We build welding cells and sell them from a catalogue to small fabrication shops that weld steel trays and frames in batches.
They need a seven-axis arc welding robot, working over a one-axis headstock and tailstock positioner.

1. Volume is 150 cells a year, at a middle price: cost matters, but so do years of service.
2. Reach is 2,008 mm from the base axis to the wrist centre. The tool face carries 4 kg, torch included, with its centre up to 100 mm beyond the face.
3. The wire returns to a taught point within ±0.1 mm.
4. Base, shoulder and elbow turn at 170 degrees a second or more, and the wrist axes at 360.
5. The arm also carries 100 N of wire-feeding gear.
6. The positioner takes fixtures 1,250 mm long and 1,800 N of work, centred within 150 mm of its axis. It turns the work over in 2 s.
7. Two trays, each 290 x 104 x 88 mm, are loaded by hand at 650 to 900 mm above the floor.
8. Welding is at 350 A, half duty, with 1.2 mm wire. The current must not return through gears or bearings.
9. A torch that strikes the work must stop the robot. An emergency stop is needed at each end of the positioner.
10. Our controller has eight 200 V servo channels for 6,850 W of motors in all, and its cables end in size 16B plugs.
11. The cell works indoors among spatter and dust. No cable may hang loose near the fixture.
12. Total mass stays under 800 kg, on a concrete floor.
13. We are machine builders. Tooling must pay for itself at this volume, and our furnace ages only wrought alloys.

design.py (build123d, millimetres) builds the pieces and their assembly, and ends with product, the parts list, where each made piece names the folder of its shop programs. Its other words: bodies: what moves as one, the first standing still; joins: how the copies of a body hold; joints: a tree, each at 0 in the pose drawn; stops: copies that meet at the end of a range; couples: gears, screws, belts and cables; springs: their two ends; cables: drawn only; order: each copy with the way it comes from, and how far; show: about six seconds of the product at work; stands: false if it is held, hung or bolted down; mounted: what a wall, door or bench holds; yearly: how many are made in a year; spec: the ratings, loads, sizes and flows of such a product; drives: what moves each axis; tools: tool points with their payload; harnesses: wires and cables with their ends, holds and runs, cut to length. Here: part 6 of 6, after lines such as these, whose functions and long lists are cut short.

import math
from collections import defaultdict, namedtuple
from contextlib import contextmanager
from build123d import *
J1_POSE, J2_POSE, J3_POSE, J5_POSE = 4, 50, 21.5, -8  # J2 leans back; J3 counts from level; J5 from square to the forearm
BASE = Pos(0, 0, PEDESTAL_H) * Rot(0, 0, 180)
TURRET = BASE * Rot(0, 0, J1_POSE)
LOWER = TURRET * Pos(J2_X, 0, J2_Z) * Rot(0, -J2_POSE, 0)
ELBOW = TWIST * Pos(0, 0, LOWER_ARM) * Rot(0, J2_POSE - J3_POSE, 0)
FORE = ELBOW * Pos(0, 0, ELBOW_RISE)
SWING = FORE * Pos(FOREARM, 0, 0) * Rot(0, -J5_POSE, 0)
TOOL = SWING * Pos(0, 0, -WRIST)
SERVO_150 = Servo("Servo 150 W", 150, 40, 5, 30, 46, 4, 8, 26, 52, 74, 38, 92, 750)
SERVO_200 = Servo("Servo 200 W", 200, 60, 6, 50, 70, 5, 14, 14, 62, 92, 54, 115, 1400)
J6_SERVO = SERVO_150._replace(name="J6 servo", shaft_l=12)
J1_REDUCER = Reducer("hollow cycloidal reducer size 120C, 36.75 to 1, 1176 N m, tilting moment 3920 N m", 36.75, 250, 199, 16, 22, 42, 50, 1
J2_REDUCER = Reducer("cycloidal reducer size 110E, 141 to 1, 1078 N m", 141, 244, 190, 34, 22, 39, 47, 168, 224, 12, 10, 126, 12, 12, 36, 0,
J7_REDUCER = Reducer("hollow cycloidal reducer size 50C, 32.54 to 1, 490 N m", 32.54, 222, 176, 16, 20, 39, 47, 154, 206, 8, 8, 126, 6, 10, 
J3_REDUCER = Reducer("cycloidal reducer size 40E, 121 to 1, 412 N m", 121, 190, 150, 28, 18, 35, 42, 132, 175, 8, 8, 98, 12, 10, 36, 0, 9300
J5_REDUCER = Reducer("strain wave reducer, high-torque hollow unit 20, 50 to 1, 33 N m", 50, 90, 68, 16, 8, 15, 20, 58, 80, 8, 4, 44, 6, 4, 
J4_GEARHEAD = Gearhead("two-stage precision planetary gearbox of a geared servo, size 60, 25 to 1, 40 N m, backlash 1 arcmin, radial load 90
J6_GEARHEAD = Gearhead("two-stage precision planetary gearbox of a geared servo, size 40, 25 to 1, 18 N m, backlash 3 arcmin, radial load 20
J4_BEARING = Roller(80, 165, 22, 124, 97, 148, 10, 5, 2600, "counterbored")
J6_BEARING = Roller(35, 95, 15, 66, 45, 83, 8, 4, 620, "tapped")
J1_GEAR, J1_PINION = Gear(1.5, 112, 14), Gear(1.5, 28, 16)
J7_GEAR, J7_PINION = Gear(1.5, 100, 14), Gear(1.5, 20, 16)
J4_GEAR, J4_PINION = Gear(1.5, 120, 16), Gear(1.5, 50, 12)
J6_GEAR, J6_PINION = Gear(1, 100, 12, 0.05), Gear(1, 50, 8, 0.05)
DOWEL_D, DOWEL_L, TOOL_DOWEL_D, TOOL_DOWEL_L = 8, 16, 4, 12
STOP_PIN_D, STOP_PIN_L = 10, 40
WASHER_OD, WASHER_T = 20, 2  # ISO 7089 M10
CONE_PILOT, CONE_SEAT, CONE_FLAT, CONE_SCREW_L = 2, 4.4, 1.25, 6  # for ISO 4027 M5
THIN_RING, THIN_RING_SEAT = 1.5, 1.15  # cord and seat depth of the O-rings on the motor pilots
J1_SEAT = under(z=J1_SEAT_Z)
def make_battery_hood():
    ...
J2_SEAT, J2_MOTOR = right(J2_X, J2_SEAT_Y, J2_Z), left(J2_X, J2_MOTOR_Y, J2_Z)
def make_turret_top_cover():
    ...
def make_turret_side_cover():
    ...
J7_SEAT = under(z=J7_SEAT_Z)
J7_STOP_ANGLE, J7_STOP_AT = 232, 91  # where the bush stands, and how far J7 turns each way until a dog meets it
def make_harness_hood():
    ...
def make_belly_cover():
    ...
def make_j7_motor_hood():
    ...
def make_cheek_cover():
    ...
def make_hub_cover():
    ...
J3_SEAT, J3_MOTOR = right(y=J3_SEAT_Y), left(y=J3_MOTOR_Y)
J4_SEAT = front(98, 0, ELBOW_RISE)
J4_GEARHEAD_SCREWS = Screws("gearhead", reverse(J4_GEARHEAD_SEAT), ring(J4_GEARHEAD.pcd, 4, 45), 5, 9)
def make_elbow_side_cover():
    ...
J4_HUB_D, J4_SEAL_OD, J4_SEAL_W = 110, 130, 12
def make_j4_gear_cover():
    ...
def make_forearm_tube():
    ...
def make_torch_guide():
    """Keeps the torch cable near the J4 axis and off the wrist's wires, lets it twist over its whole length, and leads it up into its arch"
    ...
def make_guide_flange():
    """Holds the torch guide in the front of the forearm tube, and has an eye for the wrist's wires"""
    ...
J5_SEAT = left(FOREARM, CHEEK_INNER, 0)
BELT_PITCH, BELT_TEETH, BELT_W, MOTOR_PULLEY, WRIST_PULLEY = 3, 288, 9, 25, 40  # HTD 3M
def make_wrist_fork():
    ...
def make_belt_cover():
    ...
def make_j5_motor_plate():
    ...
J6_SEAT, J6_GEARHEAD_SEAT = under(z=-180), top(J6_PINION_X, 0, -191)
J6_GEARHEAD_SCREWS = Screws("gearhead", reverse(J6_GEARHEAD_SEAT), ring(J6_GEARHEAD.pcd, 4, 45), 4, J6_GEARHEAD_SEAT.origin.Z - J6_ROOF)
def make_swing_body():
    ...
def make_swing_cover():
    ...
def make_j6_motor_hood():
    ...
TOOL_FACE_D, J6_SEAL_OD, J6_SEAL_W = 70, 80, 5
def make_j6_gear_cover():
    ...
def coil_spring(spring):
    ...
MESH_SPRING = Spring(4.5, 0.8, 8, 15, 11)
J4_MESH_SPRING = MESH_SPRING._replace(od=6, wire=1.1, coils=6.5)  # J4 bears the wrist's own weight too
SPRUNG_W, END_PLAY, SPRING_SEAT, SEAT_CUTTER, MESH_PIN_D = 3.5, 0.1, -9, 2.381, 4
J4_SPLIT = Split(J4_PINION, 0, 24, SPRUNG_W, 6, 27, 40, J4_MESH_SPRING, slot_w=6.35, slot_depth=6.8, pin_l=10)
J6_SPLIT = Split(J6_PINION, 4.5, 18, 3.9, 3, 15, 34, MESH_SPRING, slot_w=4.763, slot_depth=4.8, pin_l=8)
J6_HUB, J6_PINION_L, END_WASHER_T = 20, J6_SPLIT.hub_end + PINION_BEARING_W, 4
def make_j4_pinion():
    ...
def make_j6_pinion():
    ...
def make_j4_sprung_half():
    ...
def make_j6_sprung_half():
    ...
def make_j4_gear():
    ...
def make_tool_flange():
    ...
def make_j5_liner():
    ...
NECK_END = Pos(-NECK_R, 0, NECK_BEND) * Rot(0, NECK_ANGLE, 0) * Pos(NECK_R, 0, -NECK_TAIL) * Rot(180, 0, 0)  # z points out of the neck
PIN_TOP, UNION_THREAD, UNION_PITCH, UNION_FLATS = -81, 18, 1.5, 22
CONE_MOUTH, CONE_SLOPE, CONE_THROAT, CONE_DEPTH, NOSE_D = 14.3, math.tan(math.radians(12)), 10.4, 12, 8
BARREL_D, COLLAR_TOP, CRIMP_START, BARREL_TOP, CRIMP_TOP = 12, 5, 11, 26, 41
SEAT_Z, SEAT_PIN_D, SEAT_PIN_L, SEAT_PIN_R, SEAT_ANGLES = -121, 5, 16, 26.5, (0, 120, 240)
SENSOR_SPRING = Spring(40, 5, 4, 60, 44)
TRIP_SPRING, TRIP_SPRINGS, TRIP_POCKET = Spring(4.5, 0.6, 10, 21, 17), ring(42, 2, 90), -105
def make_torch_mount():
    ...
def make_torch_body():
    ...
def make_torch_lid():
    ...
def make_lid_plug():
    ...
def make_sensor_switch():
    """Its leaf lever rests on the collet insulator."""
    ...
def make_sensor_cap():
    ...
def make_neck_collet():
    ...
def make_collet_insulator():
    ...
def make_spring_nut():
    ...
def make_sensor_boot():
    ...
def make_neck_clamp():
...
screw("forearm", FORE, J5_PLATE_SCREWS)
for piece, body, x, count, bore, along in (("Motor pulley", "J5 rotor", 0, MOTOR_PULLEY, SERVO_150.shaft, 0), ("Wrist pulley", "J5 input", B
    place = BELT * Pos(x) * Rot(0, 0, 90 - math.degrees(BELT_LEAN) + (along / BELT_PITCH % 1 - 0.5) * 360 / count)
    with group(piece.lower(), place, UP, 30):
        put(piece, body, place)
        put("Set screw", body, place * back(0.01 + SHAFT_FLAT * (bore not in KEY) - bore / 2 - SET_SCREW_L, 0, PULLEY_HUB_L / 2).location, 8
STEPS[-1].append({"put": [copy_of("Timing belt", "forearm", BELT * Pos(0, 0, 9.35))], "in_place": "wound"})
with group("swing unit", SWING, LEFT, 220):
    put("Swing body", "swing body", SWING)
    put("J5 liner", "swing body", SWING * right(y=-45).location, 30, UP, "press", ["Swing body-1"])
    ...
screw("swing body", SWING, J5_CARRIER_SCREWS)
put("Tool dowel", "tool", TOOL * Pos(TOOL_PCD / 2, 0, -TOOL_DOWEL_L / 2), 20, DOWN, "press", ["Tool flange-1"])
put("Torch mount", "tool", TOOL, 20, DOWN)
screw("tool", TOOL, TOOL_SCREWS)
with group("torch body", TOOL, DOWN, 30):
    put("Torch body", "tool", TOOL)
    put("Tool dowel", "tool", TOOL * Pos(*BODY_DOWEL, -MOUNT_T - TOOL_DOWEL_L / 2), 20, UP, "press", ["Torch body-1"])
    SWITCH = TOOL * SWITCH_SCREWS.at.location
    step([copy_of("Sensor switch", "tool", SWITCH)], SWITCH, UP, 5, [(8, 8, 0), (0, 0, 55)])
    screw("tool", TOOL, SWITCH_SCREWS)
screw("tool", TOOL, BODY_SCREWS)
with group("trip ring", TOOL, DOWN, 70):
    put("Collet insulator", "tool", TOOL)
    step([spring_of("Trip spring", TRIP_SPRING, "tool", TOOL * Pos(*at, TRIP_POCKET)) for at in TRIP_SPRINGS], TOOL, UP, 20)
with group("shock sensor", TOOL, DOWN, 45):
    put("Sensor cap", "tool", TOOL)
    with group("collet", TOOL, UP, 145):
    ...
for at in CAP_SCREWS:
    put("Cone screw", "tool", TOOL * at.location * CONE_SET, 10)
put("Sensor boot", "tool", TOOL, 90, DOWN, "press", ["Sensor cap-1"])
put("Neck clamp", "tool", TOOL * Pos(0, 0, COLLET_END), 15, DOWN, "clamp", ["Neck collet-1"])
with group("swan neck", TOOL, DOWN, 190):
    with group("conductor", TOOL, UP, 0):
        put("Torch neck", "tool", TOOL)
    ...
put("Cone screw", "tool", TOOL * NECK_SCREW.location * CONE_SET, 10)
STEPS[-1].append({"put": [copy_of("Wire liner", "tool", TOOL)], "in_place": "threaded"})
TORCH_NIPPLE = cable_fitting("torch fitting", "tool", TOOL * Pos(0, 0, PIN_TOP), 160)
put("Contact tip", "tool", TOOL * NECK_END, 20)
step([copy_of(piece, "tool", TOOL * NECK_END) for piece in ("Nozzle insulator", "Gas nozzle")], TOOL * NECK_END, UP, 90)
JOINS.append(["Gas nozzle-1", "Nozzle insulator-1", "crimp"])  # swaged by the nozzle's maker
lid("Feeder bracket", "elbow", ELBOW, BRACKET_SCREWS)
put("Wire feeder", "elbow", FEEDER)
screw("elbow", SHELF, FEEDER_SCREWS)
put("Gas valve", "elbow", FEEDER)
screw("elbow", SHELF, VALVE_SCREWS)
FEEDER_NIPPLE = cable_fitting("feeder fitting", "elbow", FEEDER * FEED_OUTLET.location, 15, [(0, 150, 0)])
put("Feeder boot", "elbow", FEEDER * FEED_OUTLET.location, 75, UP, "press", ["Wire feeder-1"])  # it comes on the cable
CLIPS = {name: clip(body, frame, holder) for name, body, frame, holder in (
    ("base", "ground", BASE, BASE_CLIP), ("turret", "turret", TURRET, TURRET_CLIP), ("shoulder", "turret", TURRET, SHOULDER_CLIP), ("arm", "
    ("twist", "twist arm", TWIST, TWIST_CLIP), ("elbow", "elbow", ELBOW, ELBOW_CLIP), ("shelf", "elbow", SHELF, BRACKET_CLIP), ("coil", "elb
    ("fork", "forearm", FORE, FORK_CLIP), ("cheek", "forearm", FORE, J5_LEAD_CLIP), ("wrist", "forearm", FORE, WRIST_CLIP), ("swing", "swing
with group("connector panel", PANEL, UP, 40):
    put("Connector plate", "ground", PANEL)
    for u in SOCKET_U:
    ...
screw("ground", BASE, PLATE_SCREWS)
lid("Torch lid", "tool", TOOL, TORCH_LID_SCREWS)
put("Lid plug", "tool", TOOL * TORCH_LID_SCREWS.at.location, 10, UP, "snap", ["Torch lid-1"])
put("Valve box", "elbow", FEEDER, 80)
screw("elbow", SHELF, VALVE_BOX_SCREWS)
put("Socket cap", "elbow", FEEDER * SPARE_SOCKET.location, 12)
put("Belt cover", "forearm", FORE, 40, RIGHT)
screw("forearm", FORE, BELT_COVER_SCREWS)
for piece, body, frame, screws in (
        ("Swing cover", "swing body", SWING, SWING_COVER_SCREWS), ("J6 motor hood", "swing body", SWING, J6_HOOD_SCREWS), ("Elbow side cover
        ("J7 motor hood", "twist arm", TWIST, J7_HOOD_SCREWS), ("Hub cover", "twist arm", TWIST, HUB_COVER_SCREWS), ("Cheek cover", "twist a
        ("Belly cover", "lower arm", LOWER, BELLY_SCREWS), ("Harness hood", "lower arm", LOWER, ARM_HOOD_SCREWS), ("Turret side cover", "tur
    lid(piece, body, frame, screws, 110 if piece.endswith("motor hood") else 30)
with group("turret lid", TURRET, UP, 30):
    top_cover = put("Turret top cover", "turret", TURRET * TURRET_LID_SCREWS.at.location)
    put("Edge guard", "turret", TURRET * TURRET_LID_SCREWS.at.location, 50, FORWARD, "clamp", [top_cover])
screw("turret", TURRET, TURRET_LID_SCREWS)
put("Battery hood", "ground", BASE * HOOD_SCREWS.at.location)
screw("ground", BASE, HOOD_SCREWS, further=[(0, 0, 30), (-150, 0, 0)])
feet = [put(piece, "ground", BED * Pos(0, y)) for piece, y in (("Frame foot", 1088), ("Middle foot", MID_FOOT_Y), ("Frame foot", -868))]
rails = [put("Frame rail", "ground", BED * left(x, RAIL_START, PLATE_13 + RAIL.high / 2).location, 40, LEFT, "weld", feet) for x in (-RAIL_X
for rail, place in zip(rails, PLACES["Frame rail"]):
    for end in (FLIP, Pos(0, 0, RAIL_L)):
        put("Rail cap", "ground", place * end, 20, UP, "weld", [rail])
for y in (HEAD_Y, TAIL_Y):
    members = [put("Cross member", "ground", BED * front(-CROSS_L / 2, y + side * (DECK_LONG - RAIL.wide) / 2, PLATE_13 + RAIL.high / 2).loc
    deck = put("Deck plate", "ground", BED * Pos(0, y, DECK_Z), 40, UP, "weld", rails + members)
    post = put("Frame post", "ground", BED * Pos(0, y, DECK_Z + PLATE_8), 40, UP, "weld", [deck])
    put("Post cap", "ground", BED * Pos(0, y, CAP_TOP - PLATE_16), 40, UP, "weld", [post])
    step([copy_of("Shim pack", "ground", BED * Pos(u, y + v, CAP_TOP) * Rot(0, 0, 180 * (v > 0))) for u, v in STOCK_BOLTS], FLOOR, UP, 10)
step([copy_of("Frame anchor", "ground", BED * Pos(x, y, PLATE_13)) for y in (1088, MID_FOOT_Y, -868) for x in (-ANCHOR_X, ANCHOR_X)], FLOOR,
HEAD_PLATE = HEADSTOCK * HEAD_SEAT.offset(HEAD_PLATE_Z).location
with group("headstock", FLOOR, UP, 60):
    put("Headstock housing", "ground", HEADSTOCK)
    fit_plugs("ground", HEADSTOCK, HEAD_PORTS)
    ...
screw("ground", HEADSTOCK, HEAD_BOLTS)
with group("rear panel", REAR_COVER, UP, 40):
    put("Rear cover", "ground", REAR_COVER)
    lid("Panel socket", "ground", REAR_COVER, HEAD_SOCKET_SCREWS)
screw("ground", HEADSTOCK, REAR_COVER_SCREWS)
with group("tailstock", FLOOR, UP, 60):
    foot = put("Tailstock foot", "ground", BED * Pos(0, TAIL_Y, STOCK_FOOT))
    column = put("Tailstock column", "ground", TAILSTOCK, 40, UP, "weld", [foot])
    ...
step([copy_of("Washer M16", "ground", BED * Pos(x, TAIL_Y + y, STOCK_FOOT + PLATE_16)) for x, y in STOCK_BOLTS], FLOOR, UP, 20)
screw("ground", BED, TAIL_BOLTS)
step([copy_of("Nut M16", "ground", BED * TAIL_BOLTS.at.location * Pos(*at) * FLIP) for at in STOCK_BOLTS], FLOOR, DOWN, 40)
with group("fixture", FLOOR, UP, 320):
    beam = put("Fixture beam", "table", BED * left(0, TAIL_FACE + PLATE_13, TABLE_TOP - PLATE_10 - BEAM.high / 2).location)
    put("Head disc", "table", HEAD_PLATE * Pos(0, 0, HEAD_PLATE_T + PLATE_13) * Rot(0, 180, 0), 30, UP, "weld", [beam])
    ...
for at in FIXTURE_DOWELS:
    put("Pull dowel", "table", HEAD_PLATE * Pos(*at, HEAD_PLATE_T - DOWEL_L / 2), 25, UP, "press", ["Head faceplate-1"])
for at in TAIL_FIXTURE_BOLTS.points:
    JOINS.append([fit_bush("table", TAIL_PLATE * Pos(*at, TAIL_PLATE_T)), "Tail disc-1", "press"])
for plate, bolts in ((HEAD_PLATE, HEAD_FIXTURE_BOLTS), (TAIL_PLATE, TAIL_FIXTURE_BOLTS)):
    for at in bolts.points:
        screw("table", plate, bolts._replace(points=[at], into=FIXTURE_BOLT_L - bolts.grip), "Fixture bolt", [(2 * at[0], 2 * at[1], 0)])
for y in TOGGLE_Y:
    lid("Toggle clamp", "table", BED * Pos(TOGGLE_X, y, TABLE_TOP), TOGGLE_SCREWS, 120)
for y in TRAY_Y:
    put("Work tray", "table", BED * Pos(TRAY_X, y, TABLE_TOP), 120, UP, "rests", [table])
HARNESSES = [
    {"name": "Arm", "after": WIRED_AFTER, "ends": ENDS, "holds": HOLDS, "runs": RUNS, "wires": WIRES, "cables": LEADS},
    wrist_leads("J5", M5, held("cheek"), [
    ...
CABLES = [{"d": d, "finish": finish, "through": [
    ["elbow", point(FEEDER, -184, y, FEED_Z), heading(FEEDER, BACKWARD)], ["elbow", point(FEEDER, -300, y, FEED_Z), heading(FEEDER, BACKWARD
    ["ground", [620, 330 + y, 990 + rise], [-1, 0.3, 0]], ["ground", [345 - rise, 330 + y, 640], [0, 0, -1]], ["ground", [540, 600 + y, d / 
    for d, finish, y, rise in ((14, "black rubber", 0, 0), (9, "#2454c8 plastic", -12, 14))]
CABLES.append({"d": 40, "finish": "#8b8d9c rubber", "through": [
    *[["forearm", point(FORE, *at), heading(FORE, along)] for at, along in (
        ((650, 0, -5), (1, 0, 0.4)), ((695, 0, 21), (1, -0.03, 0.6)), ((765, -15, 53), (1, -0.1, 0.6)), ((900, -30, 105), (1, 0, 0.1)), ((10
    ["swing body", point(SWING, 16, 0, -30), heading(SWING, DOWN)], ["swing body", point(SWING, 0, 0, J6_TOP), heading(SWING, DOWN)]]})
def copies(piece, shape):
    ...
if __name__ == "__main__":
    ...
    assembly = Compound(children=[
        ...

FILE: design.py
        *copies("J3 reducer input", input_gear(J3_REDUCER)),  # J3 reducer input
        *copies("Screw M8x30", cap_screw(8, 30)),  # Screw M8x30
        *copies("Washer M10", washer(10.5, WASHER_OD, WASHER_T)),  # Washer M10
        *copies("Screw M10x35", cap_screw(10, 35)),  # Screw M10x35
        *copies("J4 gearhead", gearhead_housing(J4_GEARHEAD, SERVO_200)),  # J4 gearhead
        *copies("J4 gearhead output", gearhead_output(J4_GEARHEAD, SERVO_200)),  # J4 gearhead output
        *copies("J4 gearhead input", gearhead_input(J4_GEARHEAD, SERVO_200)),  # J4 gearhead input
        *copies("Servo 200 W stator", servo_stator(SERVO_200)),  # Servo 200 W stator
        *copies("Servo 200 W brake", servo_brake(SERVO_200)),  # Servo 200 W brake
        *copies("Servo 200 W encoder", servo_encoder(SERVO_200)),  # Servo 200 W encoder
        *copies("Servo 200 W rotor", servo_rotor(SERVO_200)),  # Servo 200 W rotor
        *copies("Screw M5x16", cap_screw(5, 16)),  # Screw M5x16
        *copies("J4 pinion", make_j4_pinion()),  # J4 pinion
        *copies("Mesh spring", coil_spring(MESH_SPRING)),  # Mesh spring
        *copies("J4 mesh spring", coil_spring(J4_MESH_SPRING)),  # J4 mesh spring
        *copies("J4 sprung half", make_j4_sprung_half()),  # J4 sprung half
        *copies("Mesh pin", rod(MESH_PIN_D, 0, J6_SPLIT.pin_l)),  # Mesh pin
        *copies("J4 mesh pin", rod(MESH_PIN_D, 0, J4_SPLIT.pin_l)),  # J4 mesh pin
        *copies("Large washer M6", washer(6.4, 30, END_WASHER_T)),  # Large washer M6
        *copies("J4 bearing outer ring", roller_ring(J4_BEARING, outer=True)),  # J4 bearing outer ring
        *copies("J4 bearing inner ring", roller_ring(J4_BEARING, outer=False)),  # J4 bearing inner ring
        *copies("J4 gear", make_j4_gear()),  # J4 gear
        *copies("J4 gear cover", make_j4_gear_cover()),  # J4 gear cover
        *copies("J4 seal", lip_seal(J4_HUB_D, J4_SEAL_OD, J4_SEAL_W)),  # J4 seal
        *copies("Stop pin", rod(STOP_PIN_D, 0, STOP_PIN_L)),  # Stop pin
        *copies("Screw M5x20", cap_screw(5, 20)),  # Screw M5x20
        *copies("Forearm tube", make_forearm_tube()),  # Forearm tube
        *copies("Guide flange", make_guide_flange()),  # Guide flange
        *copies("Torch guide", make_torch_guide()),  # Torch guide
        *copies("Screw M5x65", cap_screw(5, 65)),  # Screw M5x65
        *copies("Wrist fork", make_wrist_fork()),  # Wrist fork
        *copies("J5 reducer case", reducer_case(J5_REDUCER)),  # J5 reducer case
        *copies("J5 reducer carrier", reducer_carrier(J5_REDUCER)),  # J5 reducer carrier
        *copies("J5 reducer input", make_wave_generator()),  # J5 reducer input
        *copies("Screw M4x16", cap_screw(4, 16)),  # Screw M4x16
        *copies("Servo 150 W stator", servo_stator(SERVO_150)),  # Servo 150 W stator
        *copies("Servo 150 W brake", servo_brake(SERVO_150)),  # Servo 150 W brake
        *copies("Servo 150 W encoder", servo_encoder(SERVO_150)),  # Servo 150 W encoder
        *copies("Servo 150 W rotor", servo_rotor(SERVO_150)),  # Servo 150 W rotor
        *copies("J5 motor plate", make_j5_motor_plate()),  # J5 motor plate
        *copies("Motor pulley", timing_pulley(MOTOR_PULLEY, SERVO_150.shaft)),  # Motor pulley
        *copies("Wrist pulley", timing_pulley(WRIST_PULLEY, J5_REDUCER.shaft)),  # Wrist pulley
        *copies("Timing belt", make_timing_belt()),  # Timing belt
        *copies("P-clip 6", p_clip(6)),  # P-clip 6
        *copies("P-clip 5", p_clip(5)),  # P-clip 5
        *copies("P-clip 10", p_clip(10)),  # P-clip 10
        *copies("Swing body", make_swing_body()),  # Swing body
        *copies("J5 liner", make_j5_liner()),  # J5 liner
        *copies("J6 gearhead", gearhead_housing(J6_GEARHEAD, J6_SERVO)),  # J6 gearhead
        *copies("J6 gearhead output", gearhead_output(J6_GEARHEAD, J6_SERVO)),  # J6 gearhead output
        *copies("J6 gearhead input", gearhead_input(J6_GEARHEAD, J6_SERVO)),  # J6 gearhead input
        *copies("J6 servo stator", servo_stator(J6_SERVO)),  # J6 servo stator
        *copies("J6 servo brake", servo_brake(J6_SERVO)),  # J6 servo brake
        *copies("J6 servo encoder", servo_encoder(J6_SERVO)),  # J6 servo encoder
        *copies("J6 servo rotor", servo_rotor(J6_SERVO)),  # J6 servo rotor
        *copies("Low screw M4", cap_screw(4, J6_GEARHEAD_SCREWS.length, high=2.8)),  # Low screw M4
        *copies("J6 pinion", make_j6_pinion()),  # J6 pinion
        *copies("J6 sprung half", make_j6_sprung_half()),  # J6 sprung half
        *copies("Pinion bearing inner ring", pinion_bearing_ring(outer=False)),  # Pinion bearing inner ring
        *copies("Pinion bearing outer ring", pinion_bearing_ring(outer=True)),  # Pinion bearing outer ring
        *copies("Screw M4x8", cap_screw(4, 8)),  # Screw M4x8
        *copies("J6 bearing outer ring", roller_ring(J6_BEARING, outer=True)),  # J6 bearing outer ring
        *copies("J6 bearing inner ring", roller_ring(J6_BEARING, outer=False)),  # J6 bearing inner ring
        *copies("Tool flange", make_tool_flange()),  # Tool flange
        *copies("J6 gear cover", make_j6_gear_cover()),  # J6 gear cover
        *copies("J6 seal", lip_seal(TOOL_FACE_D, J6_SEAL_OD, J6_SEAL_W)),  # J6 seal
        *copies("Tool dowel", rod(TOOL_DOWEL_D, 0, TOOL_DOWEL_L)),  # Tool dowel
        *copies("Small diamond pin", diamond_pin(TOOL_DOWEL_D, TOOL_DOWEL_L)),  # Small diamond pin
        *copies("Torch mount", make_torch_mount()),  # Torch mount
        *copies("Power pin", make_power_pin()),  # Power pin
        *copies("Screw M3x12", cap_screw(3, 12)),  # Screw M3x12
        *copies("Torch body", make_torch_body()),  # Torch body
        *copies("Collet insulator", make_collet_insulator()),  # Collet insulator
        *copies("Trip spring", coil_spring(TRIP_SPRING)),  # Trip spring
        *copies("Sensor switch", make_sensor_switch()),  # Sensor switch
        *copies("Sensor cap", make_sensor_cap()),  # Sensor cap
        *copies("Seat pin", rod(SEAT_PIN_D, 0, SEAT_PIN_L)),  # Seat pin
        *copies("Sensor spring", coil_spring(SENSOR_SPRING)),  # Sensor spring
        *copies("Spring nut", make_spring_nut()),  # Spring nut
        *copies("Cone screw", headless_screw(5, CONE_SCREW_L, CONE_FLAT)),  # Cone screw
        *copies("Sensor boot", make_sensor_boot()),  # Sensor boot
        *copies("Neck clamp", make_neck_clamp()),  # Neck clamp
        *copies("Torch neck", make_torch_neck()),  # Torch neck
        *copies("Neck bush", make_neck_bush()),  # Neck bush
        *copies("Neck sleeving", make_neck_sleeving()),  # Neck sleeving
        *copies("Neck jacket", make_neck_jacket()),  # Neck jacket
        *copies("Neck insulator", make_neck_insulator()),  # Neck insulator
        *copies("Cable nipple", make_cable_nipple()),  # Cable nipple
        *copies("Nose O-ring", o_ring(NOSE_D, THIN_RING)),  # Nose O-ring
        *copies("Union nut", make_union_nut()),  # Union nut
        *copies("Crimp sleeve", make_crimp_sleeve()),  # Crimp sleeve
        *copies("Tip holder", make_tip_holder()),  # Tip holder
        *copies("Wire liner", make_wire_liner()),  # Wire liner
        *copies("Neck collet", make_neck_collet()),  # Neck collet
        *copies("Contact tip", make_contact_tip()),  # Contact tip
        *copies("Nozzle insulator", make_nozzle_insulator()),  # Nozzle insulator
        *copies("Gas nozzle", make_gas_nozzle()),  # Gas nozzle
        *copies("Torch lid", make_torch_lid()),  # Torch lid
        *copies("Lid plug", make_lid_plug()),  # Lid plug
        *copies("Feeder bracket", make_feeder_bracket()),  # Feeder bracket
        *copies("Wire feeder", make_wire_feeder()),  # Wire feeder
        *copies("Feeder boot", make_feeder_boot()),  # Feeder boot
        *copies("Gas valve", make_gas_valve()),  # Gas valve
        *copies("P-clip 12", p_clip(12)),  # P-clip 12
        *copies("Valve box", make_valve_box()),  # Valve box
        *copies("Socket cap", make_socket_cap()),  # Socket cap
        *copies("Screw M5x12", cap_screw(5, 12)),  # Screw M5x12
        *copies("Belt cover", make_belt_cover()),  # Belt cover
        *copies("Screw M4x25", cap_screw(4, 25)),  # Screw M4x25
        *copies("Swing cover", make_swing_cover()),  # Swing cover
        *copies("J6 motor hood", make_j6_motor_hood()),  # J6 motor hood
        *copies("Elbow side cover", make_elbow_side_cover()),  # Elbow side cover
        *copies("J7 motor hood", make_j7_motor_hood()),  # J7 motor hood
        *copies("Hub cover", make_hub_cover()),  # Hub cover
        *copies("Screw M5x10", cap_screw(5, 10)),  # Screw M5x10
        *copies("Cheek cover", make_cheek_cover()),  # Cheek cover
        *copies("Belly cover", make_belly_cover()),  # Belly cover
        *copies("Harness hood", make_harness_hood()),  # Harness hood
        *copies("Turret side cover", make_turret_side_cover()),  # Turret side cover
        *copies("Turret top cover", make_turret_top_cover()),  # Turret top cover
        *copies("Edge guard", make_edge_guard()),  # Edge guard
        *copies("Battery hood", make_battery_hood()),  # Battery hood
        *copies("Screw M5x40", cap_screw(5, 40)),  # Screw M5x40
        *copies("Frame foot", make_frame_foot()),  # Frame foot
        *copies("Middle foot", make_middle_foot()),  # Middle foot
        *copies("Frame rail", make_frame_rail()),  # Frame rail
        *copies("Rail cap", make_rail_cap()),  # Rail cap
        *copies("Cross member", make_cross_member()),  # Cross member
        *copies("Deck plate", make_deck_plate()),  # Deck plate
        *copies("Frame post", make_frame_post()),  # Frame post
        *copies("Post cap", make_post_cap()),  # Post cap
        *copies("Shim pack", make_shim_pack()),  # Shim pack
        *copies("Frame anchor", make_frame_anchor()),  # Frame anchor
        *copies("Headstock housing", make_headstock_housing()),  # Headstock housing
        *copies("Return terminal", make_return_terminal()),  # Return terminal
        *copies("Front plate", make_front_plate()),  # Front plate
        *copies("Brush holder", make_brush_holder()),  # Brush holder
        *copies("Return brush", make_return_brush()),  # Return brush
        *copies("Faceplate insulator", make_faceplate_insulator()),  # Faceplate insulator
        *copies("Head faceplate", make_head_faceplate()),  # Head faceplate
        *copies("Collector ring", make_collector_ring()),  # Collector ring
        *copies("Screw M6x16", cap_screw(6, 16)),  # Screw M6x16
        *copies("Bolt sleeve", make_bolt_sleeve()),  # Bolt sleeve
        *copies("Index plate", make_index_plate()),  # Index plate
        *copies("Brush cover", make_brush_cover()),  # Brush cover
        *copies("Screw M10x20", cap_screw(10, 20)),  # Screw M10x20
        *copies("Eye bolt", make_eye_bolt()),  # Eye bolt
        *copies("Start box", make_start_box()),  # Start box
        *copies("Stop button", make_stop_button()),  # Stop button
        *copies("Start button", make_push_button()),  # Start button
        *copies("Hold button", make_push_button()),  # Hold button
        *copies("Box gland", make_box_gland()),  # Box gland
        *copies("Return box", make_return_box()),  # Return box
        *copies("Grommet", make_grommet()),  # Grommet
        *copies("Screw M16x40", cap_screw(16, 40)),  # Screw M16x40
        *copies("Rear cover", make_rear_cover()),  # Rear cover
        *copies("Tailstock foot", make_tailstock_foot()),  # Tailstock foot
        *copies("Tailstock column", make_tailstock_column()),  # Tailstock column
        *copies("Tailstock gusset", make_tailstock_gusset()),  # Tailstock gusset
        *copies("Tailstock cap", make_tailstock_cap()),  # Tailstock cap
        *copies("Cartridge pad", make_cartridge_pad()),  # Cartridge pad
        *copies("Bearing cartridge", make_bearing_cartridge()),  # Bearing cartridge
        *copies("Screw M8x20", cap_screw(8, 20)),  # Screw M8x20
        *copies("Spindle bearing outer ring", ball_ring(outer=True)),  # Spindle bearing outer ring
        *copies("Spindle bearing inner ring", ball_ring(outer=False)),  # Spindle bearing inner ring
        *copies("Tailstock spindle", make_tailstock_spindle()),  # Tailstock spindle
        *copies("Lock nut", make_lock_nut()),  # Lock nut
        *copies("Tail faceplate", make_tail_faceplate()),  # Tail faceplate
        *copies("Screw M16x55", cap_screw(16, 55)),  # Screw M16x55
        *copies("Nut M16", hexagon_nut(16, 24, 14.8)),  # Nut M16
        *copies("Fixture beam", make_fixture_beam()),  # Fixture beam
        *copies("Head disc", make_head_disc()),  # Head disc
        *copies("Tail disc", make_tail_disc()),  # Tail disc
        *copies("Fixture table", make_fixture_table()),  # Fixture table
        *copies("Fixture stop", make_fixture_stop()),  # Fixture stop
        *copies("Tray stop", make_tray_stop()),  # Tray stop
        *copies("Contact pad", make_contact_pad()),  # Contact pad
        *copies("Pull dowel", make_pull_dowel()),  # Pull dowel
        *copies("Fixture bolt", hexagon_bolt(12, FIXTURE_BOLT_L)),  # Fixture bolt
        *copies("Toggle clamp", make_toggle_clamp()),  # Toggle clamp
        *copies("Work tray", make_work_tray()),  # Work tray
    ])


def hinge(name, on, moves, frame, axis=UP, travel=None):
    return {"name": name, "type": "hinge", "on": on, "moves": moves, "at": point(frame, 0, 0, 0), "axis": heading(frame, axis), **({"range": travel} if travel else {})}


def couple(follows, drive, ratio, follower, driver, **more):
    return {"follows": follows, "drive": drive, "ratio": ratio, "between": [follower, driver], **more}


def drive(joint, motor, rated, peak, speed):
    return {"joint": joint, "by": [motor.stator, motor.rotor], "rated": rated, "peak": peak, "speed": speed, "brake": True}


J3_BENT = J3_POSE - J2_POSE

ANCHORS = [name for name in BODIES["ground"] if name.startswith(("Pedestal anchor", "Frame anchor"))]
AXES = ("J1", "J2", "J7", "J3", "J4", "J5", "J6", "table")
WELD_CYCLE = [  # taught angles, and seconds
    (-11.8, -24.9, -25, -17.1, 35.2, 40.7, -50, 0, 1.1),  # down to the first tray
    (-6.4, -42.3, -25, -4.2, 43, 45, -50, 0, 1),  # along its seam
    (-4, -86, 16, 58, -33, -33, 119, 12, 1),  # up and over, while the table tilts
    (-1, -65.1, 40, 1.3, -63.8, -1.1, 160, 25, 0.8),  # down to the second tray, elbow swung aside
    (0.8, -49.6, 40, -4.8, -48.9, -3.7, 160, 25, 1),  # along its seam
    (0, 0, 0, 0, 0, 0, 0, 0, 1.2)]
product = {
    "name": "Seven-axis arc welding robot with headstock and tailstock positioner",
    "yearly": 150,
    "pieces": PIECES,
    "bodies": BODIES,
    "joins": JOINS,
    "joints": [
        hinge("J1", "ground", "turret", BASE * J1_SEAT.location, DOWN, [-170 - J1_POSE, 170 - J1_POSE]),
        hinge("J2", "turret", "lower arm", TURRET * J2_SEAT.location, UP, [-145 - J2_POSE, 75 - J2_POSE]),
        hinge("J7", "lower arm", "twist arm", LOWER * J7_SEAT.location, DOWN, [-90, 90]),
        hinge("J3", "twist arm", "elbow", ELBOW * J3_SEAT.location, UP, [-70 - J3_BENT, 79 - J3_BENT]),
        hinge("J4", "elbow", "forearm", ELBOW * J4_SEAT.location, UP, [-155, 155]),
        hinge("J5", "forearm", "swing body", FORE * J5_SEAT.location, DOWN, [-45 - J5_POSE, 225 - J5_POSE]),
        hinge("J6", "swing body", "tool", SWING * J6_SEAT.location, UP, [-205, 205]),
        hinge("table", "ground", "table", HEAD_PLATE, UP, [-180, 180]),
        hinge("J1 gear", "turret", "J1 gear", BASE * J1_SEAT.location, DOWN),
        hinge("J1 rotor", "turret", "J1 rotor", M1.place, DOWN),
        hinge("J2 rotor", "turret", "J2 rotor", M2.place),
        hinge("J7 gear", "twist arm", "J7 gear", LOWER * J7_SEAT.location, DOWN),
        hinge("J7 rotor", "twist arm", "J7 rotor", M7.place, DOWN),
        hinge("J3 rotor", "elbow", "J3 rotor", M3.place),
        hinge("J4 pinion", "elbow", "J4 pinion", ELBOW * J4_GEARHEAD_SCREWS.at.location),
        hinge("J4 rotor", "elbow", "J4 rotor", M4.place),
        hinge("J5 input", "forearm", "J5 input", FORE * J5_SEAT.location, DOWN),
        hinge("J5 rotor", "forearm", "J5 rotor", M5.place),
        hinge("J6 pinion", "swing body", "J6 pinion", SWING * J6_GEARHEAD_SCREWS.at.location),
        hinge("J6 rotor", "swing body", "J6 rotor", M6.place),
        hinge("table rotor", "ground", "table rotor", M8.place)],
    "stops": [{"joint": joint, "at": at, "between": pair} for joint, angles, *pair in (
        ("J1", (-174.8, 166.9), "J1 stop bar-1", "Base-1"), ("J2", (-196.2,), "Stop pad-1", "Lower arm-1"), ("J2", (25.8,), "Stop pad-2", "Lower arm-1"),
        ("J7", (-J7_STOP_AT, J7_STOP_AT), "Urethane bush-1", "Twist arm-1"), ("J3", (-52.9,), "Stop pad-4", "Twist arm-1"), ("J3", (108.6,), "Stop pad-5", "Twist arm-1"),
        ("J4", (-164, 164), "Stop pin-1", "Forearm tube-1")) for at in angles],
    "couples": [
        couple("J1 gear", "J1", -J1_REDUCER.ratio, "J1 reducer input-1", "J1 reducer carrier-1", unit=True),
        couple("J1 rotor", "J1 gear", -J1_GEAR.teeth / J1_PINION.teeth, "J1 pinion-1", "J1 centre gear-1"),
        couple("J2 rotor", "J2", J2_REDUCER.ratio, "J2 reducer input-1", "J2 reducer carrier-1", unit=True),
        couple("J7 gear", "J7", -J7_REDUCER.ratio, "J7 reducer input-1", "J7 reducer carrier-1", unit=True),
        couple("J7 rotor", "J7 gear", -J7_GEAR.teeth / J7_PINION.teeth, "J7 pinion-1", "J7 centre gear-1"),
        couple("J3 rotor", "J3", -J3_REDUCER.ratio, "J3 reducer input-1", "J3 reducer carrier-1", unit=True),
        couple("J4 pinion", "J4", -J4_GEAR.teeth / J4_PINION.teeth, "J4 pinion-1", "J4 gear-1"),
        couple("J4 rotor", "J4 pinion", J4_GEARHEAD.ratio, "J4 gearhead input-1", "J4 gearhead output-1", unit=True),
        couple("J5 input", "J5", -J5_REDUCER.ratio, "J5 reducer input-1", "J5 reducer carrier-1", unit=True),
        couple("J5 rotor", "J5 input", WRIST_PULLEY / MOTOR_PULLEY, "Motor pulley-1", "Wrist pulley-1", belt="Timing belt-1"),
        couple("J6 pinion", "J6", -J6_GEAR.teeth / J6_PINION.teeth, "J6 pinion-1", "Tool flange-1"),
        couple("J6 rotor", "J6 pinion", J6_GEARHEAD.ratio, "J6 gearhead input-1", "J6 gearhead output-1", unit=True),
        couple("table rotor", "table", J3_REDUCER.ratio, "J3 reducer input-2", "J3 reducer carrier-2", unit=True)],
    "springs": SPRINGS,
    # motor torque x ratio x efficiency, and no more than the reducer's own rating
    "drives": [drive("J1", M1, 670, 1880, 195), drive("J2", M2, 1070, 2690, 200), drive("J7", M7, 310, 1100, 160), drive("J3", M3, 412, 1020, 200),
               drive("J4", M4, 32, 64, 420), drive("J5", M5, 28, 73, 420), drive("J6", M6, 20, 50, 600), drive("table", M8, 393, 1020, 135)],
    "tools": [{"on": "Tool flange-1", "at": point(TOOL, 0, 0, 0), "payload_kg": 4}],
    "harnesses": HARNESSES,
    "cables": CABLES,
    "order": STEPS[0],
    "show": [{"move": dict(zip(AXES, angles)), "seconds": seconds} for *angles, seconds in WELD_CYCLE],
    "stands": False,
    "mounted": ["Pedestal foot-1", *feet, *ANCHORS],
    "spec": {"grams": 721000, "volts": 200, "watts": 6850,
             "loads": [{"on": "Feeder bracket-1", "newtons": 100, "way": DOWN}, {"on": "Fixture beam-1", "newtons": 1800, "way": DOWN}],
             "flows": [{"of": "argon and CO2 shield gas", "bar": 0.2, "in": point(TOOL, 1.5, 0, PIN_TOP + CRIMP_TOP - 4), "out": point(TOOL * NECK_END, 6, 0, 76)}]},
}
